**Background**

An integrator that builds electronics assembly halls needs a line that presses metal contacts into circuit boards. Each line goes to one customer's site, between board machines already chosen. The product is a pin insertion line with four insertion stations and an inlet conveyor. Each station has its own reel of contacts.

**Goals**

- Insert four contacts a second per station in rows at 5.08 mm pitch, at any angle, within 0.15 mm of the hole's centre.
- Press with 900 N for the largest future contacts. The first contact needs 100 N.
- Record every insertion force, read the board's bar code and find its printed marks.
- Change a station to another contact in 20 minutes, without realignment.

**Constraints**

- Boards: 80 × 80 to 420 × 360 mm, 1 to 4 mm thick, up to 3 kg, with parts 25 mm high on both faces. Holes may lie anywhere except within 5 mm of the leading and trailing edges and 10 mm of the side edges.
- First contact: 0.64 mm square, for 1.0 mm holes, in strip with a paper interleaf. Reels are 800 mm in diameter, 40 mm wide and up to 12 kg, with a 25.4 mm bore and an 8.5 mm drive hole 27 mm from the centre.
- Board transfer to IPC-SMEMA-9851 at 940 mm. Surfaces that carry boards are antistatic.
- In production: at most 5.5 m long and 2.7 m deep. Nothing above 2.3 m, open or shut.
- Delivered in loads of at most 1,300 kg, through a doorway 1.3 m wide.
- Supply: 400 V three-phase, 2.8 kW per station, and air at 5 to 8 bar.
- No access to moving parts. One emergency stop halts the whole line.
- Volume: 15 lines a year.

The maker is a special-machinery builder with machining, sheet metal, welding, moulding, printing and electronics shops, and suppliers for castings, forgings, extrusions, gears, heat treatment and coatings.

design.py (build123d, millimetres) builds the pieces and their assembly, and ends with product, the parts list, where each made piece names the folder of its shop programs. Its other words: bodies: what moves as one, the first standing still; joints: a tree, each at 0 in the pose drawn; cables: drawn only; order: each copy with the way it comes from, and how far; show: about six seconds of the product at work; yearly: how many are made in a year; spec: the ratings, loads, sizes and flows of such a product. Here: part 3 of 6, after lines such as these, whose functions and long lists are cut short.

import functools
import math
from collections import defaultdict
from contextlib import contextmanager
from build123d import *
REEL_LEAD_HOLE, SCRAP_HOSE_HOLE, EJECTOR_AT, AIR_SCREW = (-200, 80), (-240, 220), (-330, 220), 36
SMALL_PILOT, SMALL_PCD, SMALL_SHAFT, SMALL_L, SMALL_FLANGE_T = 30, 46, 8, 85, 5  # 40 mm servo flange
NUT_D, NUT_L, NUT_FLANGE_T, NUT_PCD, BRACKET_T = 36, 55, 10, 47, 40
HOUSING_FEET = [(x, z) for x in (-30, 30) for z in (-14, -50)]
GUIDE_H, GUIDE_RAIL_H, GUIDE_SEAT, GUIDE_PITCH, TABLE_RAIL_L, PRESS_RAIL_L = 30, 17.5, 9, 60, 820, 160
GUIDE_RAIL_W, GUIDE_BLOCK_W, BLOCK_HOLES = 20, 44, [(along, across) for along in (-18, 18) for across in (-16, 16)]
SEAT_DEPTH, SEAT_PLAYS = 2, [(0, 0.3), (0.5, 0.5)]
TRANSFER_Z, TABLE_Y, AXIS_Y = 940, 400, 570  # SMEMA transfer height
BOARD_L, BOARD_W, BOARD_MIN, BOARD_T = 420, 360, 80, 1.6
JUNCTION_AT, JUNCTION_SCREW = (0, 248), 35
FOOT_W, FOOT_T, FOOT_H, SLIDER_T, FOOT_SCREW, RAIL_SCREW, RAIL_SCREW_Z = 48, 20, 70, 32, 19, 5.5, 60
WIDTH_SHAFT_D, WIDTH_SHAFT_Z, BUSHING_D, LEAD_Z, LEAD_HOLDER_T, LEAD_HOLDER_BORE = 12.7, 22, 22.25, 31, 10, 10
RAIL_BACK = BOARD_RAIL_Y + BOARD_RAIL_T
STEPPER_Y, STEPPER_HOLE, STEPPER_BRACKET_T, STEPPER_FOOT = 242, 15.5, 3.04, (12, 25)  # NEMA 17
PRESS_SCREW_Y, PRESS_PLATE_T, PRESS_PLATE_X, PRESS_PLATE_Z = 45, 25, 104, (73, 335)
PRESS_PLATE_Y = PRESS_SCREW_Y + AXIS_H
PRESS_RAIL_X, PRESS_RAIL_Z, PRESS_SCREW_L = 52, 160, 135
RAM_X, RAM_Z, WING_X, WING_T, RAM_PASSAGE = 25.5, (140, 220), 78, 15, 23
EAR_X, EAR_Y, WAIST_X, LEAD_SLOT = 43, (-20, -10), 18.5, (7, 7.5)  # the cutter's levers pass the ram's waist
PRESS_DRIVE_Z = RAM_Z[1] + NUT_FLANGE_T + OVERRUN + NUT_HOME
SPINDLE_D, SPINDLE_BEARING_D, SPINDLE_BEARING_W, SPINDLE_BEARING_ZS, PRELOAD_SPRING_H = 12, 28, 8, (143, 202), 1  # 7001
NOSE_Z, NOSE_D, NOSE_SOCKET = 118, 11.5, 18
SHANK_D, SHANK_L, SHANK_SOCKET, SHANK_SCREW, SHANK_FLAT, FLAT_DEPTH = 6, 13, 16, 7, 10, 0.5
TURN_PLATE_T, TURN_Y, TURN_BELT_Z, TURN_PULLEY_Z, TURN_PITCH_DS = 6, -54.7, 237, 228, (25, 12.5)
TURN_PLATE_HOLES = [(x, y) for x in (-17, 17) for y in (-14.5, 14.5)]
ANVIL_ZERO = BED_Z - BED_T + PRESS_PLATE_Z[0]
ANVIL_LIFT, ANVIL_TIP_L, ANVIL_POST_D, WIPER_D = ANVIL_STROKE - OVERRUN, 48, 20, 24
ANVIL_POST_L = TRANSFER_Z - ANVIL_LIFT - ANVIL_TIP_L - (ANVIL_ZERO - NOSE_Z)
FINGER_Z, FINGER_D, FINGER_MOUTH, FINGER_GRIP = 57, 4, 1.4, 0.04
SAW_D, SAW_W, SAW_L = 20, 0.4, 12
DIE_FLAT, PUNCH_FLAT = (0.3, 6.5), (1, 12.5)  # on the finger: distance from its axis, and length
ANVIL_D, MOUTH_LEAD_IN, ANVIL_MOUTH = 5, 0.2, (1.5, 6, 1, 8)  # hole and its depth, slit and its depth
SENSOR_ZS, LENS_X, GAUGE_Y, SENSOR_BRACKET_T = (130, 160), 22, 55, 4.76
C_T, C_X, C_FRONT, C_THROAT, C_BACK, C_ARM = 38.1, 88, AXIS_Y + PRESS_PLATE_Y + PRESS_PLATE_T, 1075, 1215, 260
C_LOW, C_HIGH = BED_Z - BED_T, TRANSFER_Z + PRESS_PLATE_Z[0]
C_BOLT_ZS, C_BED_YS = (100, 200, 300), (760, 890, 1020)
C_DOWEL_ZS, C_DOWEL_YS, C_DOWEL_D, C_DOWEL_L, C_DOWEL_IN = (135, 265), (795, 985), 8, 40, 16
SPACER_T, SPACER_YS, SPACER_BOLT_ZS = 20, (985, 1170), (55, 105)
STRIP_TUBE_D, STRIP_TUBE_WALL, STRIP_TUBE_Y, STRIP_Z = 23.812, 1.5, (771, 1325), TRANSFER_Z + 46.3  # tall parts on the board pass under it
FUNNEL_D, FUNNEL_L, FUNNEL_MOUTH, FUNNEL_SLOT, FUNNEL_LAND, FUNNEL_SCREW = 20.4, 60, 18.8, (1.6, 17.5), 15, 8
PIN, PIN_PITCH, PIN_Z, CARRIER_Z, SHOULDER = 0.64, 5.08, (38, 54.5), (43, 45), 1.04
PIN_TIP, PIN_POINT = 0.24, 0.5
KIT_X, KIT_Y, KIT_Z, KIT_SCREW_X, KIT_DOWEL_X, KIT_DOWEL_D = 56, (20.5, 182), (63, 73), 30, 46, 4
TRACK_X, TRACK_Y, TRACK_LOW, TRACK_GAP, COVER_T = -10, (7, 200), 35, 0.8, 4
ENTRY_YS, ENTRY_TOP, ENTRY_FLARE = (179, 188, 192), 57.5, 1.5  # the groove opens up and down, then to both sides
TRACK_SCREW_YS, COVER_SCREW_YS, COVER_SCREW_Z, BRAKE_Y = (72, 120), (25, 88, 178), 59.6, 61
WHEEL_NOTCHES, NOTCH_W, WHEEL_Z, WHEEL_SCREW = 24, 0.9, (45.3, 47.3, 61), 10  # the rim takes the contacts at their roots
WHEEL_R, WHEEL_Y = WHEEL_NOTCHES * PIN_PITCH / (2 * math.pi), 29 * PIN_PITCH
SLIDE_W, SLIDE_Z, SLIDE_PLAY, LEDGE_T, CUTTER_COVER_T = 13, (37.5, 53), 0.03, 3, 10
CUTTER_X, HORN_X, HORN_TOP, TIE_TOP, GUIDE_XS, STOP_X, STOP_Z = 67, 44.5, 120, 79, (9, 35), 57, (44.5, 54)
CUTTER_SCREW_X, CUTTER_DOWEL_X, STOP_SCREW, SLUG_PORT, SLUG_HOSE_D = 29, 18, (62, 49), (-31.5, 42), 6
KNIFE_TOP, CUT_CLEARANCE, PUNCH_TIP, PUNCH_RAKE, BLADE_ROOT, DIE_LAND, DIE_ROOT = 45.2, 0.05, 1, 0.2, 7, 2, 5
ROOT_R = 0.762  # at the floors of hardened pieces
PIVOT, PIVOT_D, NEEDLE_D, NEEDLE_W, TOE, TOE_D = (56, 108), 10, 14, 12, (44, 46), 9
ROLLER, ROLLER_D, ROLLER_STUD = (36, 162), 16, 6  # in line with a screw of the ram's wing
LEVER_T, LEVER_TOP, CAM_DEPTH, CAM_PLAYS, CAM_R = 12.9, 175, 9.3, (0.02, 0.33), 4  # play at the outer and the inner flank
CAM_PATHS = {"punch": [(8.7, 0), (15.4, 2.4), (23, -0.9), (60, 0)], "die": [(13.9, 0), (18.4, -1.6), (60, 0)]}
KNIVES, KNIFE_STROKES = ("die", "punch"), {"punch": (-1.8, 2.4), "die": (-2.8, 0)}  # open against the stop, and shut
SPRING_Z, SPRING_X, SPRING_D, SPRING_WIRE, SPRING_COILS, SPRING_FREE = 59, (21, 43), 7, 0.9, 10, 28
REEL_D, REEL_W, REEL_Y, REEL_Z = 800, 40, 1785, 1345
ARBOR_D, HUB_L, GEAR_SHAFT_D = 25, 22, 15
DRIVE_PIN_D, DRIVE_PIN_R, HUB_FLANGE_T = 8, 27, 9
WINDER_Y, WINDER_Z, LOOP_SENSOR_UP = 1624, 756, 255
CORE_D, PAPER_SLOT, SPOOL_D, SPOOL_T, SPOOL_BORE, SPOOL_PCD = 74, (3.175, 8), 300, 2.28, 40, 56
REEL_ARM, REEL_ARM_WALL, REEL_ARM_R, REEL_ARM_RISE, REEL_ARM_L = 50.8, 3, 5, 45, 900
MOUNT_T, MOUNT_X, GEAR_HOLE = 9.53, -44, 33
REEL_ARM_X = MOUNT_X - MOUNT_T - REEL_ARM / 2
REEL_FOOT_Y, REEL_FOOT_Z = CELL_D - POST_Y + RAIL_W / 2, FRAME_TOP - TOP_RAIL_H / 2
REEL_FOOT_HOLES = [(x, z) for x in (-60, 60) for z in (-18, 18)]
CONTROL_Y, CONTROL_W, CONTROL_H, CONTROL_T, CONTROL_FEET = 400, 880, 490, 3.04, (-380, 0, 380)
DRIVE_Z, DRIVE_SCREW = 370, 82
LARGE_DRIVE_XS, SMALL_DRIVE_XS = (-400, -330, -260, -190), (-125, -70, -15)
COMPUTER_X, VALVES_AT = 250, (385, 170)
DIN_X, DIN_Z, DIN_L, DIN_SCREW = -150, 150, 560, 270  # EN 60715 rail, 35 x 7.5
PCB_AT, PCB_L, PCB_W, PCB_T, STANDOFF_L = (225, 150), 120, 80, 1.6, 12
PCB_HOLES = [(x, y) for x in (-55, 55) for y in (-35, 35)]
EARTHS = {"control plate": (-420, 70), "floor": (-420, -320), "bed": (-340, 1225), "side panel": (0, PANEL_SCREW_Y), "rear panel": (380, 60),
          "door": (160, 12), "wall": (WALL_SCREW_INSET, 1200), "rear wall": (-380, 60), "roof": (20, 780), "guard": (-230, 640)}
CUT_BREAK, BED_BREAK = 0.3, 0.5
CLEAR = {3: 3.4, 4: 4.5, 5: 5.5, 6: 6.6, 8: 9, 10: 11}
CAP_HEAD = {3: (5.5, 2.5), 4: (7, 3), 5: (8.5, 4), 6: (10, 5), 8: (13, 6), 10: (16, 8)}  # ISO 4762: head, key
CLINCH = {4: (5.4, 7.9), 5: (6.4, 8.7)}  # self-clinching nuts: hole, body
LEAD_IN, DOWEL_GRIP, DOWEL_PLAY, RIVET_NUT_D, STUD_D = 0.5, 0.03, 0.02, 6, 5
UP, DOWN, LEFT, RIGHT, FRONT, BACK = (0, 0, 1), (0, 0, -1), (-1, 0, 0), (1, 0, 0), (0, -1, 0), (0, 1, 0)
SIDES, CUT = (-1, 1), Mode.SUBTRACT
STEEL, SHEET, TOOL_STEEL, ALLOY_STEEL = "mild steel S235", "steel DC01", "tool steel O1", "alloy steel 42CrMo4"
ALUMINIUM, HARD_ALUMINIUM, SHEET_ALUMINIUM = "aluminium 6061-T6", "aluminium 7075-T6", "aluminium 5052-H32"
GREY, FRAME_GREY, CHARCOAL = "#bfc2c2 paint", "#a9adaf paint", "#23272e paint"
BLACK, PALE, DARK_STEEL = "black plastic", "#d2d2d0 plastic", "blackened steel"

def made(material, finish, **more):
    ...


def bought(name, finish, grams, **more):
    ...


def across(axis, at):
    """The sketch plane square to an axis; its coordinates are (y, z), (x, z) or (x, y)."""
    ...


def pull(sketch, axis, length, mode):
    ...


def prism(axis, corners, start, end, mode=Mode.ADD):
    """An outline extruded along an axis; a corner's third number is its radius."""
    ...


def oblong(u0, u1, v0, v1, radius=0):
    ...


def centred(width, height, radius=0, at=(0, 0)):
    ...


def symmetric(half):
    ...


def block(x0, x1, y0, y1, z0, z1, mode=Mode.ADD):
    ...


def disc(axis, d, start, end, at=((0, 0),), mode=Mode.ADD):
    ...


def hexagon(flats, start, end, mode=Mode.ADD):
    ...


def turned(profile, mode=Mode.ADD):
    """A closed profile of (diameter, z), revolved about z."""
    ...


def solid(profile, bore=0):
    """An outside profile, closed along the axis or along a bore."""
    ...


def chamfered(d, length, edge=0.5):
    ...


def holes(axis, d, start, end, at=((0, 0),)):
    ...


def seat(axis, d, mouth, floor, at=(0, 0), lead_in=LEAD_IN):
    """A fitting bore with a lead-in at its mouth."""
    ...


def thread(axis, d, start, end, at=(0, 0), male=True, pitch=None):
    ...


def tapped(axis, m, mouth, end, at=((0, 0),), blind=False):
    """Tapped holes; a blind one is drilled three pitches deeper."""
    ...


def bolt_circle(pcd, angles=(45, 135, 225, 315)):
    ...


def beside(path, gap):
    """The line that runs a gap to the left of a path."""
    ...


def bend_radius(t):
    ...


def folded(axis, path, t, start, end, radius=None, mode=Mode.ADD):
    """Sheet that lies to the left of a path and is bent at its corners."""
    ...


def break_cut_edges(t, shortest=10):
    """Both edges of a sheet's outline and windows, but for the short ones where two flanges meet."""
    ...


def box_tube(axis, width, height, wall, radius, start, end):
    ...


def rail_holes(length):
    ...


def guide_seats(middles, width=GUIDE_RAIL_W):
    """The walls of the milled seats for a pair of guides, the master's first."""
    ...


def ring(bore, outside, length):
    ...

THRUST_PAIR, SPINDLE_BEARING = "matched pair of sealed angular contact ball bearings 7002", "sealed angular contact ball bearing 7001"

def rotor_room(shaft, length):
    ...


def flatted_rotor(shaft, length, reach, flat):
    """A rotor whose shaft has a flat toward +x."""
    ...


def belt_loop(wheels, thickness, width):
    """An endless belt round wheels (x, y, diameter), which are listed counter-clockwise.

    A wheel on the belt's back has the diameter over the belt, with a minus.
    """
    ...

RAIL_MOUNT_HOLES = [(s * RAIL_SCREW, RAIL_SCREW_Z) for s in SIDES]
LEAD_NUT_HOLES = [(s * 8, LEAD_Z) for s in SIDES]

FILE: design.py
@made(ALUMINIUM, "aluminium")
def make_lead_nut_holder():
    with BuildPart() as holder:  # on the front rail it takes the bush for the screw's end
        prism("Y", oblong(-14, 14, LEAD_Z - 13, FOOT_H, 4), 0, LEAD_HOLDER_T)
        seat("Y", LEAD_HOLDER_BORE, LEAD_HOLDER_T, 0, (0, LEAD_Z))
        tapped("Y", 3, 0, LEAD_HOLDER_T, LEAD_NUT_HOLES)
        holes("Y", CLEAR[5], 0, LEAD_HOLDER_T, RAIL_MOUNT_HOLES)
    return holder.part


STEPPER_HOLES = [(x * STEPPER_HOLE, z * STEPPER_HOLE) for x in SIDES for z in SIDES]
STEPPER = "NEMA 17 stepper motor 24 V 1.5 A with lead screw Tr8 x 2 and nut"


@made(STEEL, "zinc steel")
def make_stepper_bracket():
    with BuildPart() as bracket:
        folded("X", [(-34, 0), (0, 0), (0, LEAD_Z + 22)], STEPPER_BRACKET_T, -22, 22)
        holes("Y", 22.3, 0, -STEPPER_BRACKET_T, [(0, LEAD_Z)])
        holes("Y", CLEAR[3], 0, -STEPPER_BRACKET_T, [(x, LEAD_Z + z) for x, z in STEPPER_HOLES])
        holes("Z", 6, 0, STEPPER_BRACKET_T, [(s * STEPPER_FOOT[0], -STEPPER_FOOT[1]) for s in SIDES])
    return bracket.part


@bought(STEPPER, "black paint", 240)
def make_width_motor():
    with BuildPart() as case:
        prism("Z", centred(42, 42, 4), -38, 0)
        disc("Z", 22, 0, 2)
        rotor_room(8, 32)
        tapped("Z", 3, 0, -4.5, STEPPER_HOLES)
    return case.part


@bought(STEPPER, "steel", 170)
def make_width_lead_screw():
    """Its thread is drawn plain"""
    end = STEPPER_Y + RAIL_BACK + LEAD_HOLDER_T + 2
    with BuildPart() as screw:
        turned([(0, -31.95), (16, -31.95), (16, -6.05), (8, -6.05), (8, end - 1), (6, end), (0, end)])
    return screw.part


@bought(STEPPER, "brass", 15)
def make_width_nut():
    with BuildPart() as nut:
        turned([(8.1, 4), (22, 4), (22, 0), (LEAD_HOLDER_BORE - 0.3, 0), (LEAD_HOLDER_BORE - 0.3, -10), (8.1, -10)])
        holes("Z", CLEAR[3], 0, 4, [(x, 0) for x, _ in LEAD_NUT_HOLES])
    return nut.part


@bought("flanged plain bush 8 x 10 x 10, PTFE lined", "brass", 3)
def make_lead_screw_bush():
    outside = LEAD_HOLDER_BORE + 0.04
    with BuildPart() as bush:
        turned(solid([(outside, -9), (outside, 0), (15, 0), (15, 1)], 8.1))
    return bush.part


@bought("distribution box 24 V with eight M8 sockets and an air tee", BLACK, 110)
def make_junction_box():
    with BuildPart() as junction:
        prism("Z", centred(82, 28, 3), 0, 4)
        prism("Z", centred(58, 28, 3), 4, 26)
        holes("Z", CLEAR[4], 0, 4, [(s * JUNCTION_SCREW, 0) for s in SIDES])
    return junction.part


@bought("customer's circuit board 420 x 360", "#39604a plastic", 450, prop=True)
def make_work_board():
    with BuildPart() as board:
        prism("Z", centred(BOARD_L, BOARD_W, 3), 0, BOARD_T)
    return board.part


# ======== C-frame: it closes the press force between head and anvil

@made(STEEL, GREY)
def make_frame_cheek():
    low, top = C_LOW - C_ARM, C_HIGH + C_ARM
    side_view = [(C_FRONT, low), (C_BACK, low, 90), (C_BACK, top, 90), (C_FRONT, top), (C_FRONT, C_HIGH), (C_THROAT, C_HIGH, 25),
                 (C_THROAT, C_LOW - 20, 14), (C_THROAT - 32, C_LOW - 20, 14), (C_THROAT - 32, C_LOW), (C_FRONT, C_LOW)]
    both_units = lambda zs: [TRANSFER_Z + z for z in zs] + [ANVIL_ZERO - z for z in zs]
    with BuildPart() as cheek:
        prism("X", [(y - C_FRONT, z - C_LOW, *radius) for y, z, *radius in side_view], -C_T / 2, C_T / 2)
        tapped("Y", 10, 0, 23, [(0, z - C_LOW) for z in both_units(C_BOLT_ZS)], blind=True)
        tapped("Z", 10, 0, -23, [(0, y - C_FRONT) for y in C_BED_YS], blind=True)
        holes("Y", C_DOWEL_D - DOWEL_GRIP, 0, C_DOWEL_IN + 4, [(0, z - C_LOW) for z in both_units(C_DOWEL_ZS)])
        holes("Z", C_DOWEL_D + DOWEL_PLAY, 0, -C_DOWEL_IN - 4, [(0, y - C_FRONT) for y in C_DOWEL_YS])
        holes("X", CLEAR[8], -C_T / 2, C_T / 2, [(y - C_FRONT, STRIP_Z + z - C_LOW) for y in SPACER_YS for z in SPACER_BOLT_ZS])
    return cheek.part


@made(ALUMINIUM, "aluminium")
def make_frame_spacer():
    half = C_X - C_T / 2
    with BuildPart() as spacer:
        prism("Y", symmetric([(22, -22, 8), (half, 35), (half, 120)]), -SPACER_T / 2, SPACER_T / 2)
        seat("Y", STRIP_TUBE_D + 0.2, SPACER_T / 2, -SPACER_T / 2)
        for s in SIDES:
            tapped("X", 8, s * half, s * (half - 19), [(0, z) for z in SPACER_BOLT_ZS], blind=True)
        tapped("Z", 5, -22, 0)
    return spacer.part


STRIP_TUBE_L = STRIP_TUBE_Y[1] - STRIP_TUBE_Y[0]
FUNNEL_YS = (0, STRIP_TUBE_L - FUNNEL_L)


@made("stainless steel 304", "steel")
def make_strip_tube():
    with BuildPart() as tube:
        disc("Y", STRIP_TUBE_D, 0, STRIP_TUBE_L)
        holes("Y", STRIP_TUBE_D - 2 * STRIP_TUBE_WALL, 0, STRIP_TUBE_L)
        tapped("X", 3, STRIP_TUBE_D / 2, 0, [(y + FUNNEL_SCREW, 0) for y in FUNNEL_YS])
    return tube.part


@made("PA12", PALE)
def make_strip_funnel():
    """One in each end of the tube: the first sets the strip upright, the second aims it at the track."""
    width, height = FUNNEL_SLOT
    with BuildPart() as funnel:
        disc("Y", FUNNEL_D, 0, FUNNEL_L)
        with BuildSketch(across("Y", 0)) as slot:
            SlotOverall(height, width, rotation=90)
        pull(slot.sketch, "Y", FUNNEL_LAND, CUT)
        with BuildSketch(across("Y", FUNNEL_LAND)) as throat:
            SlotOverall(height, width, rotation=90)
        with BuildSketch(across("Y", FUNNEL_L)) as mouth:
            SlotOverall(FUNNEL_MOUTH, FUNNEL_MOUTH - 1, rotation=90)
        loft([throat.sketch, mouth.sketch], ruled=True, mode=CUT)
        with Locations(Plane((0, FUNNEL_L, 0), z_dir=FRONT)):  # no step for the strip's end to catch on
            Cone(FUNNEL_D / 2 - 0.3, FUNNEL_D / 2 - 2.3, 2, align=(Align.CENTER, Align.CENTER, Align.MIN), mode=CUT)
        holes("X", 3.2, FUNNEL_D / 2, 3.5, [(FUNNEL_SCREW, 0)])  # a screw in the tube's wall pins it
    return funnel.part


# ======== Press unit: the head has one, the anvil the same upside down

KIT_SEAT_Y = PRESS_PLATE_Y + PRESS_PLATE_T / 2
RAM_MID = sum(RAM_Z) / 2
PRESS_RAIL_Y = PRESS_PLATE_Y + SEAT_DEPTH
WING_Y = PRESS_RAIL_Y - GUIDE_H
PLATE_SEATS, WING_SEATS = (guide_seats((PRESS_RAIL_X, -PRESS_RAIL_X), width) for width in (GUIDE_RAIL_W, GUIDE_BLOCK_W))
WING_SCREWS = [(s * PRESS_RAIL_X + b, RAM_MID + a) for s in SIDES for a, b in BLOCK_HOLES]


@made(STEEL, "steel")
def make_press_plate():
    low = PRESS_PLATE_Z[0]
    with BuildPart() as plate:
        prism("Y", symmetric([(PRESS_PLATE_X, low), (PRESS_PLATE_X, PRESS_PLATE_Z[1], 6)]), 0, PRESS_PLATE_T)
        holes("Y", CLEAR[10], 0, PRESS_PLATE_T, [(s * C_X, z) for s in SIDES for z in C_BOLT_ZS])
        holes("Y", CLEAR[6], 0, PRESS_PLATE_T, [(x, PRESS_DRIVE_Z - z) for x, z in HOUSING_FEET])
        holes("Y", C_DOWEL_D + DOWEL_PLAY, 0, PRESS_PLATE_T, [(s * C_X, z) for s in SIDES for z in C_DOWEL_ZS])  # either way up, two meet the right cheek
        for walls in PLATE_SEATS:
            block(*walls, 0, SEAT_DEPTH, *PRESS_PLATE_Z, CUT)
        tapped("Y", 5, SEAT_DEPTH, 15, [(s * PRESS_RAIL_X, PRESS_RAIL_Z + z) for s in SIDES for z in rail_holes(PRESS_RAIL_L)], blind=True)
        tapped("Z", 8, low, low + 13, [(s * KIT_SCREW_X, PRESS_PLATE_T / 2) for s in SIDES], blind=True)  # seat of the kit
        holes("Z", KIT_DOWEL_D + DOWEL_PLAY, low, low + 11, [(s * KIT_DOWEL_X, PRESS_PLATE_T / 2) for s in SIDES])
        for s in SIDES:
            tapped("X", 5, s * PRESS_PLATE_X, s * (PRESS_PLATE_X - 10), [(PRESS_PLATE_T / 2, z) for z in SENSOR_ZS], blind=True)
    return plate.part


def ram_blank():
    front, back = WING_Y - WING_T, WING_Y + SEAT_DEPTH
    plan = [(EAR_X, EAR_Y[0], 1), (EAR_X, EAR_Y[1], 1), (WAIST_X, EAR_Y[1], 6), (WAIST_X, -EAR_Y[1], 6), (RAM_X, -EAR_Y[1], 0.5),
            (RAM_X, front, 6), (WING_X, front, 2), (WING_X, back, 1), (23, back, 6), (23, 70, 2.5)]
    with BuildPart() as blank:
        prism("Z", symmetric(plan), *RAM_Z)
    return blank.part


@made(HARD_ALUMINIUM, "aluminium")
def make_ram():
    (low, top), blank = RAM_Z, ram_blank()
    with BuildPart() as ram:
        add(blank)
        seat("Z", SPINDLE_BEARING_D, top, SPINDLE_BEARING_ZS[0] - PRELOAD_SPRING_H)
        seat("Z", NUT_D, top, top - 47, (0, PRESS_SCREW_Y))
        holes("Z", RAM_PASSAGE, low, top, [(0, 0), (0, PRESS_SCREW_Y)])
        tapped("Z", 6, top, top - 12, [(x, PRESS_SCREW_Y + y) for x, y in bolt_circle(NUT_PCD)], blind=True)
        tapped("Z", 4, top, top - 11, TURN_PLATE_HOLES, blind=True)
        holes("Y", CLEAR[5], WING_Y, WING_Y - WING_T, WING_SCREWS)
        for walls in WING_SEATS:
            block(*walls, WING_Y, WING_Y + SEAT_DEPTH, low, top, CUT)
        block(-LEAD_SLOT[0] / 2, LEAD_SLOT[0] / 2, EAR_Y[0], 0, top - LEAD_SLOT[1], top, CUT)  # the load cell drops in with its lead
        holes("Y", ROLLER_STUD, *EAR_Y, [at for at in WING_SCREWS if abs(at[0]) < EAR_X])  # for the driver; the lower two then take the rollers
    return ram.part


SPINDLE_TOP, SPINDLE_FLAT, SPINDLE_BAR = 244, 16, 15.875
SPINDLE_PROFILE = [
    (NOSE_D - 1, NOSE_Z), (NOSE_D - 0.02, NOSE_Z + 0.5), (NOSE_D - 0.02, SPINDLE_BEARING_ZS[0] - 1), (SPINDLE_D + 0.01, SPINDLE_BEARING_ZS[0] - 0.5),
    (SPINDLE_D + 0.01, SPINDLE_BEARING_ZS[0] + SPINDLE_BEARING_W), (SPINDLE_BAR, SPINDLE_BEARING_ZS[0] + SPINDLE_BEARING_W),
    (SPINDLE_BAR, SPINDLE_BEARING_ZS[1]), (SPINDLE_D + 0.01, SPINDLE_BEARING_ZS[1]), (SPINDLE_D + 0.01, 210.5), (11, 211), (11, TURN_PULLEY_Z - 1),
    (SMALL_SHAFT - 0.02, TURN_PULLEY_Z - 1), (SMALL_SHAFT - 0.02, SPINDLE_TOP - 0.5), (SMALL_SHAFT - 1, SPINDLE_TOP),
]


@made(ALLOY_STEEL, "steel")
def make_spindle():
    with BuildPart() as spindle:
        turned(solid(SPINDLE_PROFILE))
        seat("Z", SHANK_D, NOSE_Z, NOSE_Z + SHANK_SOCKET)
        tapped("X", 3, SPINDLE_D / 2, 0, [(0, NOSE_Z + SHANK_SCREW)])
        block(SMALL_SHAFT / 2 - FLAT_DEPTH, SMALL_SHAFT, -4, 4, SPINDLE_TOP - SPINDLE_FLAT, SPINDLE_TOP, CUT)
        block(-NOSE_D, FLAT_DEPTH - NOSE_D / 2, -4, 4, NOSE_Z, NOSE_Z + SHANK_FLAT, CUT)  # for the anvil post's set screw
    return spindle.part


@bought(SPINDLE_BEARING, "steel", 14)
def make_spindle_bearing_outer():
    return ring(17.2, SPINDLE_BEARING_D, SPINDLE_BEARING_W)


@bought(SPINDLE_BEARING, "steel", 7)
def make_spindle_bearing_inner():
    return ring(SPINDLE_D, 17.1, SPINDLE_BEARING_W)


SLEEVE_PROFILE = chamfered(SPINDLE_BEARING_D - 0.1, SPINDLE_BEARING_ZS[1] - SPINDLE_BEARING_ZS[0] - SPINDLE_BEARING_W - 0.1)
SLEEVE_BORE = 22


@made(ALUMINIUM, "aluminium")
def make_bearing_spacer():
    with BuildPart() as spacer:  # short, so that the preload passes through both bearings
        turned(solid(SLEEVE_PROFILE, SLEEVE_BORE))
    return spacer.part


@bought("wave preload washer for a 28 mm bearing, 150 N at 1 mm", "steel", 1)
def make_preload_washer():
    return ring(RAM_PASSAGE, SPINDLE_BEARING_D - 0.3, PRELOAD_SPRING_H)  # drawn flat


@bought("ring load cell 2 kN, 28 x 20 x 10", "steel", 25)
def make_load_cell():
    return ring(20, SPINDLE_BEARING_D - 0.05, RAM_Z[1] - SPINDLE_BEARING_ZS[1] - SPINDLE_BEARING_W)


TURN_MOTOR_HOLES = [(x, TURN_Y + y) for x, y in bolt_circle(SMALL_PCD, (45, 225))]


@made(HARD_ALUMINIUM, "aluminium")
def make_turn_plate():
    with BuildPart() as plate:  # takes the spindle's thrust and carries its motor
        waist = [(RAM_X, EAR_Y[1], 0.5), (WAIST_X, EAR_Y[1], 6), (WAIST_X, -EAR_Y[1], 6), (RAM_X, -EAR_Y[1], 0.5)]
        prism("Z", symmetric([(RAM_X, TURN_Y - 24, 4), *waist, (RAM_X, 21, 4)]), 0, TURN_PLATE_T)
        holes("Z", 14, 0, TURN_PLATE_T)
        holes("Z", SMALL_PILOT + 1, 0, TURN_PLATE_T, [(0, TURN_Y)])  # the motor shifts on its screws to tension the belt
        holes("Z", CLEAR[4], 0, TURN_PLATE_T, TURN_PLATE_HOLES)
        tapped("Z", 4, 0, TURN_PLATE_T, TURN_MOTOR_HOLES)
    return plate.part


def timing_pulley(d):
    """Teeth are left off"""
    belt = TURN_BELT_Z - TURN_PULLEY_Z
    with BuildPart() as pulley:
        turned([(SMALL_SHAFT, 0), (18, 0), (18, belt - 1.2), (d + 4, belt - 1.2), (d + 4, belt - 0.3), (d, belt - 0.3),
                (d, belt + 6.3), (d + 4, belt + 6.3), (d + 4, belt + 7), (SMALL_SHAFT, belt + 7)])
        tapped("X", 4, 9, 3, [(0, 4.5)])
    return pulley.part


@bought("timing pulley GT2, 40 teeth, bore 8", "aluminium", 18)
def make_spindle_pulley():
    return timing_pulley(TURN_PITCH_DS[0])


@bought("timing pulley GT2, 20 teeth, bore 8", "aluminium", 7)
def make_motor_pulley():
    return timing_pulley(TURN_PITCH_DS[1])


@bought("timing belt GT2 170 x 6", "black rubber", 2, material="rubber")
def make_turn_belt():
    return belt_loop([(0, 0, TURN_PITCH_DS[0]), (-TURN_Y, 0, TURN_PITCH_DS[1])], 1, 6)


def shank():
    """The 6 mm shank that finger and anvil tip share, below a shoulder on z = 0."""
    return [(SHANK_D - 1, -SHANK_L), (SHANK_D - 0.02, 0.5 - SHANK_L), (SHANK_D - 0.02, -0.4), (SHANK_D + 0.8, 0)]


def shank_flat():
    block(SHANK_D / 2 - FLAT_DEPTH, SHANK_D, -3, 3, -SHANK_L, SHANK_FLAT - SHANK_L, CUT)


def tool_profile(d, length):
    return [*shank(), (11, 0), (11, 4), (d, 4 + (11 - d) / 2), (d, length - 0.3), (d - 0.6, length)]


FINGER_L = NOSE_Z - FINGER_Z
SOCKET_X, SOCKET_Y = PIN / 2 + 0.01, (PIN - FINGER_GRIP) / 2


@made(TOOL_STEEL, "steel")
def make_insertion_finger():
    """Two offset saw cuts part the tines, and overlap in a square socket that grips and turns the contact.

    The tines' ends press on its shoulders; the flats let the finger seat while the knives are still shut.
    """
    root, run_out = FINGER_L - SAW_L, SAW_D / 2
    with BuildPart() as finger:
        turned(solid(tool_profile(FINGER_D, FINGER_L)))
        shank_flat()
        turned([(0, FINGER_L - FINGER_MOUTH / 2), (FINGER_MOUTH, FINGER_L), (0, FINGER_L)], CUT)
        for s in SIDES:  # sawn, not wire-eroded
            cut = [(-s * SOCKET_X, FINGER_L), (-s * SOCKET_X, root - run_out, run_out), (s * SAW_D, root - run_out), (s * SAW_D, FINGER_L)]
            prism("Y", cut, -s * SOCKET_Y, s * (SAW_W - SOCKET_Y), CUT)
        block(-FINGER_D, -DIE_FLAT[0], -FINGER_D, FINGER_D, FINGER_L - DIE_FLAT[1], FINGER_L, CUT)
        block(-FINGER_D, FINGER_D, -FINGER_D, -PUNCH_FLAT[0], FINGER_L - PUNCH_FLAT[1], FINGER_L, CUT)
    return finger.part


@made(TOOL_STEEL, "steel")
def make_anvil_tip():
    """It backs the board; its hole clears a pin's tail, its slit the legs of a tab."""
    hole, hole_depth, slit, slit_depth = ANVIL_MOUTH
    with BuildPart() as tip:
        turned(solid(tool_profile(ANVIL_D, ANVIL_TIP_L)))
        shank_flat()
        seat("Z", hole, ANVIL_TIP_L, ANVIL_TIP_L - hole_depth, lead_in=MOUTH_LEAD_IN)
        block(-ANVIL_D, ANVIL_D, -slit / 2, slit / 2, ANVIL_TIP_L - slit_depth, ANVIL_TIP_L, CUT)  # sawn, not wire-eroded
    return tip.part


ANVIL_POST_PROFILE = [(d, z - NOSE_SOCKET) for d, z in chamfered(ANVIL_POST_D - 0.04, NOSE_SOCKET + ANVIL_POST_L, 1)]


@made(ALLOY_STEEL, "steel")
def make_anvil_post():
    with BuildPart() as post:  # sits over the spindle's nose, which alone guides it
        turned(solid(ANVIL_POST_PROFILE))
        seat("Z", NOSE_D, -NOSE_SOCKET, 0)
        tapped("X", 4, -ANVIL_POST_D / 2, 0, [(0, -SHANK_SCREW)])
        seat("Z", SHANK_D, ANVIL_POST_L, ANVIL_POST_L - SHANK_SOCKET)
        tapped("X", 4, ANVIL_POST_D / 2, 0, [(0, ANVIL_POST_L - SHANK_SCREW)])
    return post.part


@bought("flanged rubber wiper for a 20 mm rod", "black rubber", 3, material="rubber")
def make_anvil_wiper():
    with BuildPart() as wiper:
        turned([(22, -8), (WIPER_D + 0.04, -8), (WIPER_D + 0.04, 0), (30, 0), (30, 1.5), (22, 5), (ANVIL_POST_D, 5), (22, 1)])
    return wiper.part


@made(SHEET_ALUMINIUM, "aluminium")
def make_sensor_bracket():
    with BuildPart() as bracket:
        prism("X", oblong(-22, PRESS_PLATE_Y + PRESS_PLATE_T - 1, SENSOR_ZS[0] - 14, SENSOR_ZS[1] + 14, 5), -SENSOR_BRACKET_T / 2, SENSOR_BRACKET_T / 2)
        holes("X", CLEAR[5], -SENSOR_BRACKET_T, SENSOR_BRACKET_T, [(y, z) for y in (0, GAUGE_Y, KIT_SEAT_Y) for z in SENSOR_ZS])
    return bracket.part

def sensor_case(width, depth):
    """A case that is screwed on by its face x = 0."""
    prism("Z", oblong(0, width, -depth / 2, depth / 2, 3), SENSOR_ZS[0] - 12, SENSOR_ZS[1] + 12)
    tapped("X", 5, 0, 9, [(0, z) for z in SENSOR_ZS])


@bought("camera with lens and ring light for marks and bar codes, 20 mm view, 24 V 6 W", "#7c8084 paint", 220)
def make_camera():
    with BuildPart() as camera:
        sensor_case(34, 40)
        disc("Z", 22, SENSOR_ZS[0] - 12, 76, [(LENS_X, 0)])
        disc("Z", 28, 76, 62, [(LENS_X, 0)])
        holes("Z", 16, 62, 72, [(LENS_X, 0)])
    return camera.part


@bought("laser gauge for board thickness, 24 V 2 W", "#7c8084 paint", 90)
def make_thickness_gauge():
    with BuildPart() as gauge:
        sensor_case(22, 44)
    return gauge.part


# ======== Kit: track, star wheel and cutter for one kind of contact

FEED_MOTOR_HOLES = [(WHEEL_R, WHEEL_Y + s * SMALL_PCD / 2) for s in SIDES]
TRACK_SCREWS = [(TRACK_X / 2, y) for y in TRACK_SCREW_YS]
COVER_SCREWS = [(y, COVER_SCREW_Z) for y in COVER_SCREW_YS]
CUTTER_SCREWS, CUTTER_DOWELS = ([(s * x, sum(KIT_Z) / 2) for s in SIDES] for x in (CUTTER_SCREW_X, CUTTER_DOWEL_X))
GROOVE_Z = (PIN_Z[0] - 0.05, PIN_Z[1] + 0.15)
WHEEL_WINDOW = oblong(WHEEL_Y - 17, WHEEL_Y + 17, WHEEL_Z[0] - 2.5, WHEEL_Z[1] + 2.5, 2.6)


@made(ALLOY_STEEL, DARK_STEEL)
def make_kit_body():
    front = KIT_Y[0]
    with BuildPart() as body:
        prism("Z", symmetric([(KIT_X, front, 2), (KIT_X, KIT_Y[1], 6)]), *KIT_Z)
        tapped("Y", 5, front, front + 10, CUTTER_SCREWS, blind=True)
        holes("Y", KIT_DOWEL_D - DOWEL_GRIP, front, front + 12, CUTTER_DOWELS)
        seat("Z", SMALL_PILOT, KIT_Z[1], KIT_Z[0], (WHEEL_R, WHEEL_Y))
        tapped("Z", 4, *KIT_Z, FEED_MOTOR_HOLES)
        holes("Z", CLEAR[4], *KIT_Z, TRACK_SCREWS)
        holes("Z", CLEAR[8], *KIT_Z, [(s * KIT_SCREW_X, KIT_SEAT_Y) for s in SIDES])
        holes("Z", KIT_DOWEL_D - DOWEL_GRIP, *KIT_Z, [(s * KIT_DOWEL_X, KIT_SEAT_Y) for s in SIDES])
    return body.part


def entry_flare(wall, side):
    """The lead-in of one wall of the track, in plan."""
    return [(wall, ENTRY_YS[2]), (wall + side * ENTRY_FLARE, TRACK_Y[1])]


@made(ALLOY_STEEL, DARK_STEEL)
def make_strip_track():
    face, (front, back), (floor, roof) = TRACK_GAP / 2, TRACK_Y, GROOVE_Z
    groove = [(front, floor), (ENTRY_YS[0], floor, 8), (ENTRY_YS[1], TRACK_LOW), (back, TRACK_LOW),
              (back, ENTRY_TOP), (ENTRY_YS[1], ENTRY_TOP, 8), (ENTRY_YS[0], roof, 8), (front, roof)]
    with BuildPart() as track:
        block(TRACK_X, face, *TRACK_Y, TRACK_LOW, KIT_Z[0])
        prism("X", groove, -face, face, CUT)
        prism("Z", [*entry_flare(-face, -1), (-face, back)], TRACK_LOW, ENTRY_TOP, CUT)
        prism("X", WHEEL_WINDOW, TRACK_X, face, CUT)
        tapped("Z", 4, KIT_Z[0], KIT_Z[0] - 8, TRACK_SCREWS, blind=True)
        tapped("X", 3, face, TRACK_X, COVER_SCREWS)
    return track.part


@made(ALLOY_STEEL, DARK_STEEL)
def make_track_cover():
    with BuildPart() as cover:
        block(0, COVER_T, *TRACK_Y, TRACK_LOW, KIT_Z[0] - 0.2)
        prism("Z", [*entry_flare(0, 1), (0, TRACK_Y[1])], TRACK_LOW, ENTRY_TOP, CUT)
        prism("X", WHEEL_WINDOW, 0, COVER_T, CUT)
        holes("X", CLEAR[3], 0, COVER_T, COVER_SCREWS)
        tapped("X", 5, COVER_T, 0, [(BRAKE_Y, sum(CARRIER_Z) / 2)])
    return cover.part


@bought("spring plunger M5 with a plastic pin and a locking patch, 8 N", "steel", 2)
def make_strip_brake():
    with BuildPart() as plunger:
        turned([(0, 0), (2, 0), (2.4, 0.6), (5, 0.6), (5, 12), (0, 12)])
        hexagon(2.5, 12, 9.5, CUT)
        thread("Z", 5, 12, 0.6)
    return plunger.part


@made(ALLOY_STEEL, "steel")
def make_star_wheel():
    low, rim, hub = (z - WHEEL_Z[0] for z in WHEEL_Z)
    with BuildPart() as wheel:
        with BuildSketch():
            Circle(WHEEL_R + 0.6)
            with PolarLocations(WHEEL_R + 1, WHEEL_NOTCHES):
                SlotOverall(3.4, NOTCH_W, mode=CUT)
        extrude(amount=rim)
        disc("Z", 18, rim, hub)
        seat("Z", SMALL_SHAFT, hub, low)
        tapped("X", 4, 9, 0, [(0, WHEEL_SCREW)])
    return wheel.part


@bought("strip of press-fit contacts 0.64 square at 5.08 pitch", "brass", 4)
def make_contact_strip():
    count, (low, top) = 38, PIN_Z
    pointed = symmetric([(PIN_TIP / 2, low), (PIN / 2, low + PIN_POINT), (PIN / 2, top - PIN_POINT), (PIN_TIP / 2, top)])
    with BuildPart() as strip:
        with BuildSketch(Plane.YZ):
            with Locations(*[((k + 1) * PIN_PITCH, 0) for k in range(count)]):
                Polygon(*pointed, align=None)
            with Locations((PIN_PITCH - SHOULDER, CARRIER_Z[0])):
                Rectangle(count * PIN_PITCH, CARRIER_Z[1] - CARRIER_Z[0], align=Align.MIN)
        extrude(amount=PIN, both=True)
        prism("Y", pointed, 0, (count + 1) * PIN_PITCH, Mode.INTERSECT)
    return strip.part


# The cutter: rollers on the ram run in grooves of two levers, whose toes push punch and die along one guideway.
# The levers lie in the plane of the cut, on pins that housing and cover carry at both ends and tie together.
PIVOTS, STOP_SCREWS = ([(s * x, z) for s in SIDES] for x, z in (PIVOT, STOP_SCREW))
CUTTER_LOW, WAY_Y, SLIDE_Y, SLIDE_TOP = SLIDE_Z[0] - LEDGE_T, SLIDE_W / 2, (SLIDE_W - SLIDE_PLAY) / 2, SLIDE_Z[1] - SLIDE_PLAY
CUTTER_OUTLINE = symmetric([(CUTTER_X, CUTTER_LOW), (CUTTER_X, HORN_TOP, 10), (HORN_X, HORN_TOP, 10), (HORN_X, TIE_TOP, 3.5)])
SLUG_Y, CHUTE_TOP, FORK_FLOOR, SPRING_POCKET_D = (SHOULDER, PIN_PITCH - SHOULDER), KNIFE_TOP + 0.5, TOE[1] - TOE_D / 2 - 1, SPRING_D + 0.5
BLADE_Y = (SLUG_Y[0] + CUT_CLEARANCE, SLUG_Y[1] - CUT_CLEARANCE)
FORK_X = [TOE[0] + s * (TOE_D + SLIDE_PLAY) / 2 for s in SIDES]


@made(ALLOY_STEEL, DARK_STEEL)
def make_cutter_housing():
    back = KIT_Y[0]
    with BuildPart() as housing:
        prism("Y", CUTTER_OUTLINE, WAY_Y, back)
        prism("Y", oblong(TRACK_X, COVER_T + 1, 0, KIT_Z[0] + 3.5, 3.5), WAY_Y, back, CUT)  # the track bears on its left wall
        block(-CUTTER_X, CUTTER_X, -WAY_Y, WAY_Y, CUTTER_LOW, SLIDE_Z[0])
        for s in SIDES:
            prism("Y", oblong(s * GUIDE_XS[0], s * GUIDE_XS[1], SLIDE_Z[1], TIE_TOP, 1), -WAY_Y, WAY_Y)
            prism("Y", oblong(s * STOP_X, s * CUTTER_X, *STOP_Z, 1), -WAY_Y, WAY_Y)  # stops the open knife while the kit is off
            holes("X", SPRING_POCKET_D, s * GUIDE_XS[1], s * SPRING_X[0], [(0, SPRING_Z)])
        holes("Z", FINGER_D + 1.5, CUTTER_LOW, SLIDE_Z[0])
        holes("Y", SLUG_HOSE_D, WAY_Y, back, [SLUG_PORT])
        holes("Y", PIVOT_D - DOWEL_GRIP, WAY_Y, back, PIVOTS)
        holes("Y", KIT_DOWEL_D + DOWEL_PLAY, back, -WAY_Y, CUTTER_DOWELS)
        holes("Y", CLEAR[5], -WAY_Y, back, CUTTER_SCREWS)
        tapped("Y", 4, -WAY_Y, 2, STOP_SCREWS, blind=True)
    return housing.part


@made(ALLOY_STEEL, DARK_STEEL)
def make_cutter_cover():
    with BuildPart() as cover:
        prism("Y", CUTTER_OUTLINE, -CUTTER_COVER_T, 0)
        for at in PIVOTS:
            seat("Y", PIVOT_D + DOWEL_PLAY, 0, -CUTTER_COVER_T, at)
        holes("Y", CLEAR[5], 0, -CUTTER_COVER_T, CUTTER_SCREWS)
        holes("Y", CLEAR[4], 0, -CUTTER_COVER_T, STOP_SCREWS)
    return cover.part


def cam_lever(knife, side):
    """The groove's outer flank shuts the knife, its inner flank pulls it open; both of its ends are flared.

    The radius at its floor is left off
    """
    local = lambda corners: [(side * (x - PIVOT[0]), z - PIVOT[1], *radius) for x, z, *radius in corners]
    neck, face, floor, flank = (TOE[0] - 3.5, TOE[0] + 3.5), -LEVER_T / 2, CAM_DEPTH - LEVER_T / 2, ROLLER[0] + ROLLER_D / 2 + CAM_PLAYS[0]
    front_view = [(neck[0], TOE[1]), (neck[1], TOE[1]), (neck[1], 53, 8), (CUTTER_X, 102, 20), (CUTTER_X, 114, 20), (53, LEVER_TOP, 2),
                  (23, LEVER_TOP, 3), (23, 118, 3), (45, 112, 6), (45, 94, 20), (neck[0], 68, 20)]
    path = local([(ROLLER[0], LEVER_TOP + 1), *[(ROLLER[0] - offset, ROLLER[1] - travel) for travel, offset in CAM_PATHS[knife]]])
    with BuildPart() as lever:
        with BuildSketch(across("Y", face)) as outline:
            Polygon(*[corner[:2] for corner in local(front_view)[::side]], align=None)
            for x, z, radius in local(front_view[2:]):
                fillet(outline.vertices().sort_by_distance((x, z, 0))[0], radius)
            with Locations(*local([TOE])):
                Circle(TOE_D / 2)
            fillet([outline.vertices().sort_by_distance((*at, 0))[0] for at in local([(x, TOE[1] + 3) for x in neck])], 3.5)
        pull(outline.sketch, "Y", LEVER_T, Mode.ADD)
        folded("Y", beside(path, side * (flank - ROLLER[0]))[::-side], ROLLER_D + sum(CAM_PLAYS), face, floor, CAM_R, CUT)
        prism("Y", local([(flank, LEVER_TOP - 10), (flank + 4, LEVER_TOP), (ROLLER[0], LEVER_TOP)]), face, floor, CUT)
        prism("Y", local([(32, 132), (22, 122), (22, 110), (32, 110)]), face, floor, CUT)
        seat("Y", NEEDLE_D, face, -face)
        holes("X", SPRING_POCKET_D, side * (neck[0] - PIVOT[0]), side * (SPRING_X[1] - PIVOT[0]), [(0, SPRING_Z - PIVOT[1])])
    return lever.part


@made(TOOL_STEEL, "steel")
def make_punch_lever():
    """It cuts from 9.7 to 11.5 of head travel, as the finger comes down on the shoulders at 12."""
    return cam_lever("punch", 1)


@made(TOOL_STEEL, "steel")
def make_die_lever():
    """It holds the die behind the strip until the cut is made."""
    return cam_lever("die", -1)


def knife_steps(side, root):
    """The step under the finger, and the fork for the lever's toe."""
    for (near, far), floor in (((-root, root), KNIFE_TOP), (FORK_X, FORK_FLOOR)):
        prism("Y", oblong(side * near, side * far, floor, TIE_TOP, ROOT_R), -WAY_Y, WAY_Y, CUT)


@made(TOOL_STEEL, "steel")
def make_cutter_punch():
    """The blade's tip is raked, so that it shears one edge of the slug after the other."""
    (near, far), end = BLADE_Y, STOP_X + KNIFE_STROKES["punch"][0]
    plan = [(end, -SLIDE_Y), (end, SLIDE_Y), (BLADE_ROOT, SLIDE_Y), (BLADE_ROOT - 1, far, 2.5), (PUNCH_TIP + PUNCH_RAKE, far),
            (PUNCH_TIP, near), (BLADE_ROOT, near, 2.5), (BLADE_ROOT, -SLIDE_Y)]
    with BuildPart() as punch:
        prism("Z", plan, SLIDE_Z[0], SLIDE_TOP)
        knife_steps(1, BLADE_ROOT)
    return punch.part


DIE_FACE = -TRACK_GAP / 2


def die_blank():
    with BuildPart() as blank:
        block(-STOP_X - KNIFE_STROKES["die"][0], DIE_FACE, -SLIDE_Y, SLIDE_Y, SLIDE_Z[0], SLIDE_TOP)
        knife_steps(-1, DIE_ROOT)
    return blank.part


@made(TOOL_STEEL, "steel")
def make_cutter_die():
    """Behind the cutting land the slot widens into a chute to the suction port, which is also the grinding wheel's run-out."""
    (near, far), land, (end, outlet) = SLUG_Y, DIE_FACE - DIE_LAND, (SLUG_PORT[0] - 3, SLUG_PORT[0] + 5.5)
    chute = [(0, near), (0, far), (land, far), (land - 2, far + 0.5, 2), (outlet, far + 0.5), (outlet, WAY_Y), (end, WAY_Y),
             (end, near - 0.5, 4), (land - 2, near - 0.5, 2), (land, near)]
    blank = die_blank()
    with BuildPart() as die:
        add(blank)
        prism("Z", chute, SLIDE_Z[0], CHUTE_TOP, CUT)  # open below and milled, not wire-eroded
    return die.part


@bought("drawn cup needle bearing HK1012, greased", "steel", 5)
def make_needle_bearing():
    return ring(PIVOT_D + 0.03, NEEDLE_D + 0.03, NEEDLE_W)  # cup and needles are drawn as one


@made("spring steel", "steel")
def make_lever_spring():
    return ring(SPRING_D - 2 * SPRING_WIRE, SPRING_D, SPRING_X[1] - SPRING_X[0])


FOLLOWER = "needle cam follower KR16"


@bought(FOLLOWER, "steel", 8)
def make_follower_stud():
    with BuildPart() as stud:
        turned([(0, -16), (6, -16), (6, 0), (11, 0), (11, 2), (8, 2), (8, 11), (11, 11), (11, 12), (0, 12)])
        hexagon(3, 12, 9, CUT)
        thread("Z", 6, -8, -16)
    return stud.part


@bought(FOLLOWER, "steel", 10)
def make_follower_roller():
    with BuildPart() as roller:
        turned([(11.4, 1.2), (ROLLER_D, 1.2), (ROLLER_D, 12), (11.4, 12), (11.4, 10.95), (8.04, 10.95), (8.04, 2.05), (11.4, 2.05)])
    return roller.part


# ======== Reel unit: arm, foot and motor plates are one MIG weldment

ARM_FRAME = Pos(REEL_ARM_X, REEL_FOOT_Y + MOUNT_T, REEL_FOOT_Z) * Rot(REEL_ARM_RISE, 0, 0)  # y runs up the arm
GEAR_HOLES = [(a * GEAR_HOLE, b * GEAR_HOLE) for a in SIDES for b in SIDES]


@made(STEEL, FRAME_GREY)
def make_reel_arm():
    slant = REEL_ARM * math.tan(math.radians(REEL_ARM_RISE))
    with BuildPart() as arm:
        box_tube("Y", REEL_ARM, REEL_ARM, REEL_ARM_WALL, REEL_ARM_R, -slant, REEL_ARM_L)
        prism("X", [(-slant, -REEL_ARM), (slant, REEL_ARM), (-slant, REEL_ARM)], -REEL_ARM, REEL_ARM, CUT)
        chamfer(arm.faces().sort_by(Axis.Y)[-1].edges(), CUT_BREAK)
    return arm.part


@made(STEEL, FRAME_GREY)
def make_reel_arm_foot():
    with BuildPart() as foot:
        prism("Y", centred(150, 76, 6), 0, MOUNT_T)
        holes("Y", CLEAR[6], 0, MOUNT_T, REEL_FOOT_HOLES)
    return foot.part


def above_arm(y, z):
    return (ARM_FRAME.inverse() * Pos(0, y, z)).position.Z


def motor_plate(low, top):
    prism("X", oblong(-50, 50, low, top, 8), -MOUNT_T, 0)
    break_cut_edges(MOUNT_T)
    holes("X", 34, 0, -MOUNT_T)
    tapped("X", 6, 0, -MOUNT_T, GEAR_HOLES)


@made(STEEL, FRAME_GREY)
def make_reel_motor_plate():
    with BuildPart() as plate:
        motor_plate(-above_arm(REEL_Y, REEL_Z) - 12, 50)
    return plate.part


LOOP_SENSOR_HOLES = [(s * 13, LOOP_SENSOR_UP) for s in SIDES]


@made(STEEL, FRAME_GREY)
def make_winder_plate():
    with BuildPart() as plate:
        motor_plate(-50, LOOP_SENSOR_UP + 17)
        tapped("X", 4, 0, -MOUNT_T, LOOP_SENSOR_HOLES)
    return plate.part


REEL_MOTOR = "gear motor 80 mm, 24 V 25 W, 5 N m, 30 rpm"
WINDER_MOTOR = "stall-proof torque gear motor 80 mm, 24 V 10 W, 0.6 N m, 60 rpm"  # it pulls the paper with 16 N at most


def gear_motor_case():
    with BuildPart() as case:
        prism("Z", centred(82, 82, 6), -42, 0)
        disc("Z", 66, -125, -42)
        disc("Z", 33.5, 0, 4)
        rotor_room(GEAR_SHAFT_D, 38)
        holes("Z", CLEAR[6], 0, -42, GEAR_HOLES)
    return case.part


@bought(REEL_MOTOR, "#55595c paint", 1900)
def make_reel_motor():
    return gear_motor_case()


@bought(REEL_MOTOR, "steel", 200)
def make_reel_motor_shaft():
    return flatted_rotor(GEAR_SHAFT_D, 38, 36, 24)


@bought(WINDER_MOTOR, "#55595c paint", 1700)
def make_winder_motor():
    return gear_motor_case()


@bought(WINDER_MOTOR, "steel", 200)
def make_winder_motor_shaft():
    return flatted_rotor(GEAR_SHAFT_D, 38, 36, 24)


HUB_BORE, KNOB_THREAD, CORE_END = 28, (10, 20), HUB_L + REEL_W
REEL_HUB_PROFILE = [(39, 0), (40, 0.5), (40, HUB_L - HUB_FLANGE_T), (CORE_D, HUB_L - HUB_FLANGE_T), (CORE_D, HUB_L),
                    (ARBOR_D, HUB_L), (ARBOR_D, CORE_END - 3), (ARBOR_D - 2, CORE_END - 2)]
SPOOL_PROFILE = [(SPOOL_BORE - 1.4, 0), (SPOOL_BORE - 0.4, 0.5), (SPOOL_BORE - 0.4, HUB_L), (CORE_D, HUB_L), (CORE_D, CORE_END),
                 (SPOOL_BORE - 0.4, CORE_END), (SPOOL_BORE - 0.4, CORE_END + 1.3), (SPOOL_BORE - 1.4, CORE_END + 1.8)]
SPOOL_SCREWS = bolt_circle(SPOOL_PCD, (60, 180, 300))


def hub(profile):
    end = profile[-1][1]
    turned(solid(profile))
    seat("Z", GEAR_SHAFT_D, 0, HUB_BORE)
    tapped("X", 5, 20, 0, [(0, 9)])
    tapped("Z", KNOB_THREAD[0], end, end - KNOB_THREAD[1], blind=True)


@made(ALUMINIUM, "aluminium")
def make_reel_hub():
    with BuildPart() as reel_hub:
        hub(REEL_HUB_PROFILE)
        holes("Z", DRIVE_PIN_D - DOWEL_GRIP, HUB_L - HUB_FLANGE_T, HUB_L, [(-DRIVE_PIN_R, 0)])
    return reel_hub.part


@made(ALUMINIUM, "aluminium")
def make_paper_spool():
    with BuildPart() as spool:
        hub(SPOOL_PROFILE)
        block(CORE_D / 2 - PAPER_SLOT[1], CORE_D, -PAPER_SLOT[0] / 2, PAPER_SLOT[0] / 2, HUB_L, CORE_END, CUT)  # takes the paper's folded end
        tapped("Z", 4, HUB_L, HUB_L + 10, SPOOL_SCREWS, blind=True)
    return spool.part


@made(SHEET_ALUMINIUM, "aluminium")
def make_spool_flange():
    with BuildPart() as flange:  # the inner one is screwed on; the outer one comes off with the knob, and the roll after it
        disc("Z", SPOOL_D, 0, SPOOL_T)
        holes("Z", SPOOL_BORE, 0, SPOOL_T)
        holes("Z", CLEAR[4], 0, SPOOL_T, SPOOL_SCREWS)
    return flange.part


@bought("clamping knob M10 x 18 with a 70 mm pressure disc", BLACK, 110)
def make_reel_knob():
    with BuildPart() as knob:
        turned([(0, -18), (10, -18), (10, 0), (70, 0), (70, 4), (26, 8), (26, 20), (60, 24), (60, 36), (0, 38)])
        holes("Z", 16, 18, 40, bolt_circle(66, range(0, 360, 60)))
        thread("Z", 10, 0, -18)
    return knob.part


@bought("cardboard reel 800 of contacts", "#85765c paint", 12000, material="card", prop=True)
def make_contact_reel():
    flange, wound = 5, 420
    with BuildPart() as reel:
        turned([(ARBOR_D + 0.4, 0), (REEL_D, 0), (REEL_D, flange), (wound, flange), (wound, REEL_W - flange),
                (REEL_D, REEL_W - flange), (REEL_D, REEL_W), (ARBOR_D + 0.4, REEL_W)])
        holes("Z", DRIVE_PIN_D + 0.5, 0, REEL_W, bolt_circle(2 * DRIVE_PIN_R, [90 + REEL_ARM_RISE]))  # for the drive pin
        for s in SIDES:
            for z in (0, REEL_W - flange):
                prism("Z", centred(150, 32, 12, (s * 170, 0)), z, z + flange, CUT)
    return reel.part


@bought("optical loop sensor 24 V 1 W", BLACK, 30)
def make_loop_sensor():
    with BuildPart() as sensor:
        prism("X", centred(38, 22, 2, (0, LOOP_SENSOR_UP)), 0, 12)
        holes("X", CLEAR[4], 0, 12, LOOP_SENSOR_HOLES)
    return sensor.part


# ======== Controls: they stand on y = 0 and face the doors

DRIVE_SCREWS = [(x, DRIVE_Z + s * DRIVE_SCREW) for x in (*LARGE_DRIVE_XS, *SMALL_DRIVE_XS, COMPUTER_X) for s in SIDES]
AIR_SCREWS = [(VALVES_AT[0] + s * AIR_SCREW, VALVES_AT[1]) for s in SIDES]
DIN_SCREWS = [(DIN_X + s * DIN_SCREW, DIN_Z) for s in SIDES]
STANDOFFS = [(PCB_AT[0] + x, PCB_AT[1] + z) for x, z in PCB_HOLES]


@made("galvanised steel DX51D", "zinc steel")
def make_control_plate():
    half, corner = CONTROL_W / 2, CONTROL_T + bend_radius(CONTROL_T)
    with BuildPart() as plate:
        folded("X", [(0, CONTROL_H), (0, 0), (60, 0)], CONTROL_T, -half, half)
        folded("Z", [(-half - corner, 60), (-half - corner, 0), (half + corner, 0), (half + corner, 60)], CONTROL_T, corner, CONTROL_H)
        holes("Z", 7, 0, CONTROL_T, [(x, 40) for x in CONTROL_FEET])
        holes("Y", CLINCH[5][0], 0, CONTROL_T, DRIVE_SCREWS + AIR_SCREWS + DIN_SCREWS)
        holes("Y", STUD_D, 0, CONTROL_T, [EARTHS["control plate"]])
        holes("Y", 4.2, 0, CONTROL_T, STANDOFFS)
    return plate.part


def book_case(width, depth):
    """A finned case on a back plate, with its sockets in front."""
    prism("Y", centred(width, 2 * DRIVE_SCREW + 16, 3), -4, 0)
    block(-width / 2, width / 2, -depth, -4, -72, 72)
    for k in range(6):
        block(width / 2 - 10, width / 2, -20 - 12 * k, -14 - 12 * k, -72, 72, CUT)
    for z in (-45, 0, 45):
        block(-9, 9, -depth - 10, -depth, z - 15, z + 15)
    holes("Y", CLEAR[5], -4, 0, [(0, s * DRIVE_SCREW) for s in SIDES])


DRIVE_D = 150


@bought("servo drive 3 x 400 V 1 kW, 9 A peak, with safe torque off and brake output", "#3a3d42 plastic", 1700)
def make_large_drive():
    with BuildPart() as drive:
        book_case(60, DRIVE_D)
    return drive.part


@bought("servo drive 230 V 100 W, 3 A peak, with safe torque off", "#3a3d42 plastic", 800)
def make_small_drive():
    with BuildPart() as drive:
        book_case(42, DRIVE_D)
    return drive.part


@bought("fanless control computer 24 V 60 W with motion bus and vision ports", "aluminium", 3200)
def make_computer():
    with BuildPart() as computer:
        book_case(220, DRIVE_D)
    return computer.part


@bought("top-hat rail EN 60715, 35 x 7.5 x 560", "zinc steel", 170)
def make_device_rail():
    with BuildPart() as rail:
        prism("X", [(y, z) for z, y in symmetric([(13.5, 0), (13.5, -6.5), (17.5, -6.5), (17.5, -7.5), (12.5, -7.5), (12.5, -1)])], -DIN_L / 2, DIN_L / 2)
        holes("Y", CLEAR[5], -1, 0, [(s * DIN_SCREW, 0) for s in SIDES])
    return rail.part


RAIL_DEVICES = {  # x, width, depth
    "Breaker": (-385, 54, 75), "Mains filter": (-326, 60, 110), "Contactor": (-271, 45, 90), "Motor contactor": (-225, 45, 75),
    "Safety relay": (-190, 23, 115), "Power supply": (-125, 80, 125), "Branch fuse": (-77.5, 12.5, 98),
    "Motor terminals": (-40.5, 59, 75), "Bus terminals": (35, 90, 75), "Earth terminals": (97, 31, 75),
}
DEVICE_H = 90


def rail_device(name):
    _, width, depth = RAIL_DEVICES[name]
    side_view = [(17.55, -7.5), (17.55, -6.45), (17, -6.45), (18.5, -3), (DEVICE_H / 2, -3), (DEVICE_H / 2, 22 - depth), (24, 22 - depth), (24, -depth)]
    with BuildPart() as device:
        prism("X", [(y, z) for z, y in symmetric(side_view)], -width / 2, width / 2)
    return device.part


@bought("circuit breaker, three poles, 400 V 16 A", PALE, 380, material="PA6")
def make_breaker():
    return rail_device("Breaker")


@bought("mains filter 3 x 400 V 16 A", "aluminium", 900, material="PA6")
def make_mains_filter():
    return rail_device("Mains filter")


@bought("safety contactor 400 V 18 A, coil 24 V", PALE, 420, material="PA6")
def make_contactor():
    return rail_device("Contactor")


@bought("safety contactor for 24 V DC 20 A, two poles in series with mirror contacts, coil 24 V", PALE, 300, material="PA6")
def make_motor_contactor():
    return rail_device("Motor contactor")


@bought("safety relay, two channels, 24 V, with monitored reset, delayed outputs and guard lock control", "#e3c51e plastic", 190, material="PA6")
def make_safety_relay():
    return rail_device("Safety relay")


@bought("power supply 400 V to 24 V 20 A", "aluminium", 1500, material="PA6")
def make_power_supply():
    return rail_device("Power supply")


@bought("electronic fuse 24 V, five branches of 2 to 10 A", PALE, 60, material="PA6")
def make_branch_fuse():
    return rail_device("Branch fuse")


@bought("stepper and DC motor terminals on the bus, with a 24 V motor supply of their own", PALE, 330, material="PA6")
def make_motor_terminals():
    return rail_device("Motor terminals")


@bought("bus coupler 24 V with digital and strain gauge terminals", PALE, 450, material="PA6")
def make_bus_terminals():
    return rail_device("Bus terminals")


@bought("earth terminal block, fifteen ways", "#9bb52a plastic", 120, material="PA6")
def make_earth_terminals():
    return rail_device("Earth terminals")


@bought("valve block with two 3/2 solenoid valves 24 V 1 W", "aluminium", 320)
def make_valve_block():
    with BuildPart() as valves:
        prism("Y", centred(86, 40, 3), -4, 0)
        holes("Y", CLEAR[5], -4, 0, [(s * AIR_SCREW, 0) for s in SIDES])
        block(-28, 28, -30, -4, -20, 20)
        for s in SIDES:
            block(s * 3, s * 21, -60, -30, -20, 35)
    return valves.part


@bought("vacuum ejector with exhaust filter and a 1 litre scrap jar", PALE, 560)
def make_scrap_ejector():
    with BuildPart() as ejector:  # hangs outside on the rear wall, away from the live gear
        prism("Y", centred(86, 40, 3), 0, 10)
        block(-26, 26, 10, 100, -12, 20)
        disc("Z", 100, -12, -142, [(0, 62)])
        tapped("Y", 5, 0, 10, [(s * AIR_SCREW, 0) for s in SIDES])
    return ejector.part


@made("FR4", "#1f6b3a plastic")
def make_interface_board():
    with BuildPart() as board:  # drives lamps and valves, and isolates the SMEMA handshake
        prism("Z", centred(PCB_L, PCB_W), 0, PCB_T)
        holes("Z", 3.2, 0, PCB_T, PCB_HOLES)
    return board.part


# ======== Standard fasteners

@functools.cache
def make_cap_screw(m, length):
    head, key = CAP_HEAD[m]
    with BuildPart() as screw:
        turned([(0, -length), (m, -length), (m, 0), (head, 0), (head, m), (0, m)])
        hexagon(key, m, 0.45 * m, CUT)
    return screw.part


@functools.cache
def make_button_screw(m, length):
    head = {3: 5.7, 4: 7.6, 5: 9.5, 6: 10.5, 8: 14}[m]  # ISO 7380
    with BuildPart() as screw:
        turned([(0, -length), (m, -length), (m, 0), (head, 0), (0.9 * head, 0.22 * m), (0.78 * m, 0.55 * m), (0, 0.55 * m)])
        hexagon(0.6 * m, 0.55 * m, 0.15 * m, CUT)
    return screw.part


@functools.cache
def make_set_screw(m, length):
    with BuildPart() as screw:
        turned([(0, -length), (0.77 * m, -length), (m, 0.12 * m - length), (m, 0), (0, 0)])
        hexagon(m / 2, 0, -0.39 * length, CUT)
    return screw.part


def shoulder_screw(d, length, m, reach):
    head, high = {8: (13, 5.5), 16: (24, 11)}[d]  # ISO 7379
    with BuildPart() as screw:
        turned([(0, -reach), (m, -reach), (m, 0), (d - 0.03, 0), (d - 0.03, length), (head, length), (head, length + high), (0, length + high)])
        hexagon(d / 2, length + high, length + 0.4 * high, CUT)
        thread("Z", m, 0, -reach)
    return screw.part


@bought("shoulder screw 8 x 8, M6", DARK_STEEL, 9)
def make_door_pivot():
    return shoulder_screw(8, 8, 6, 9)
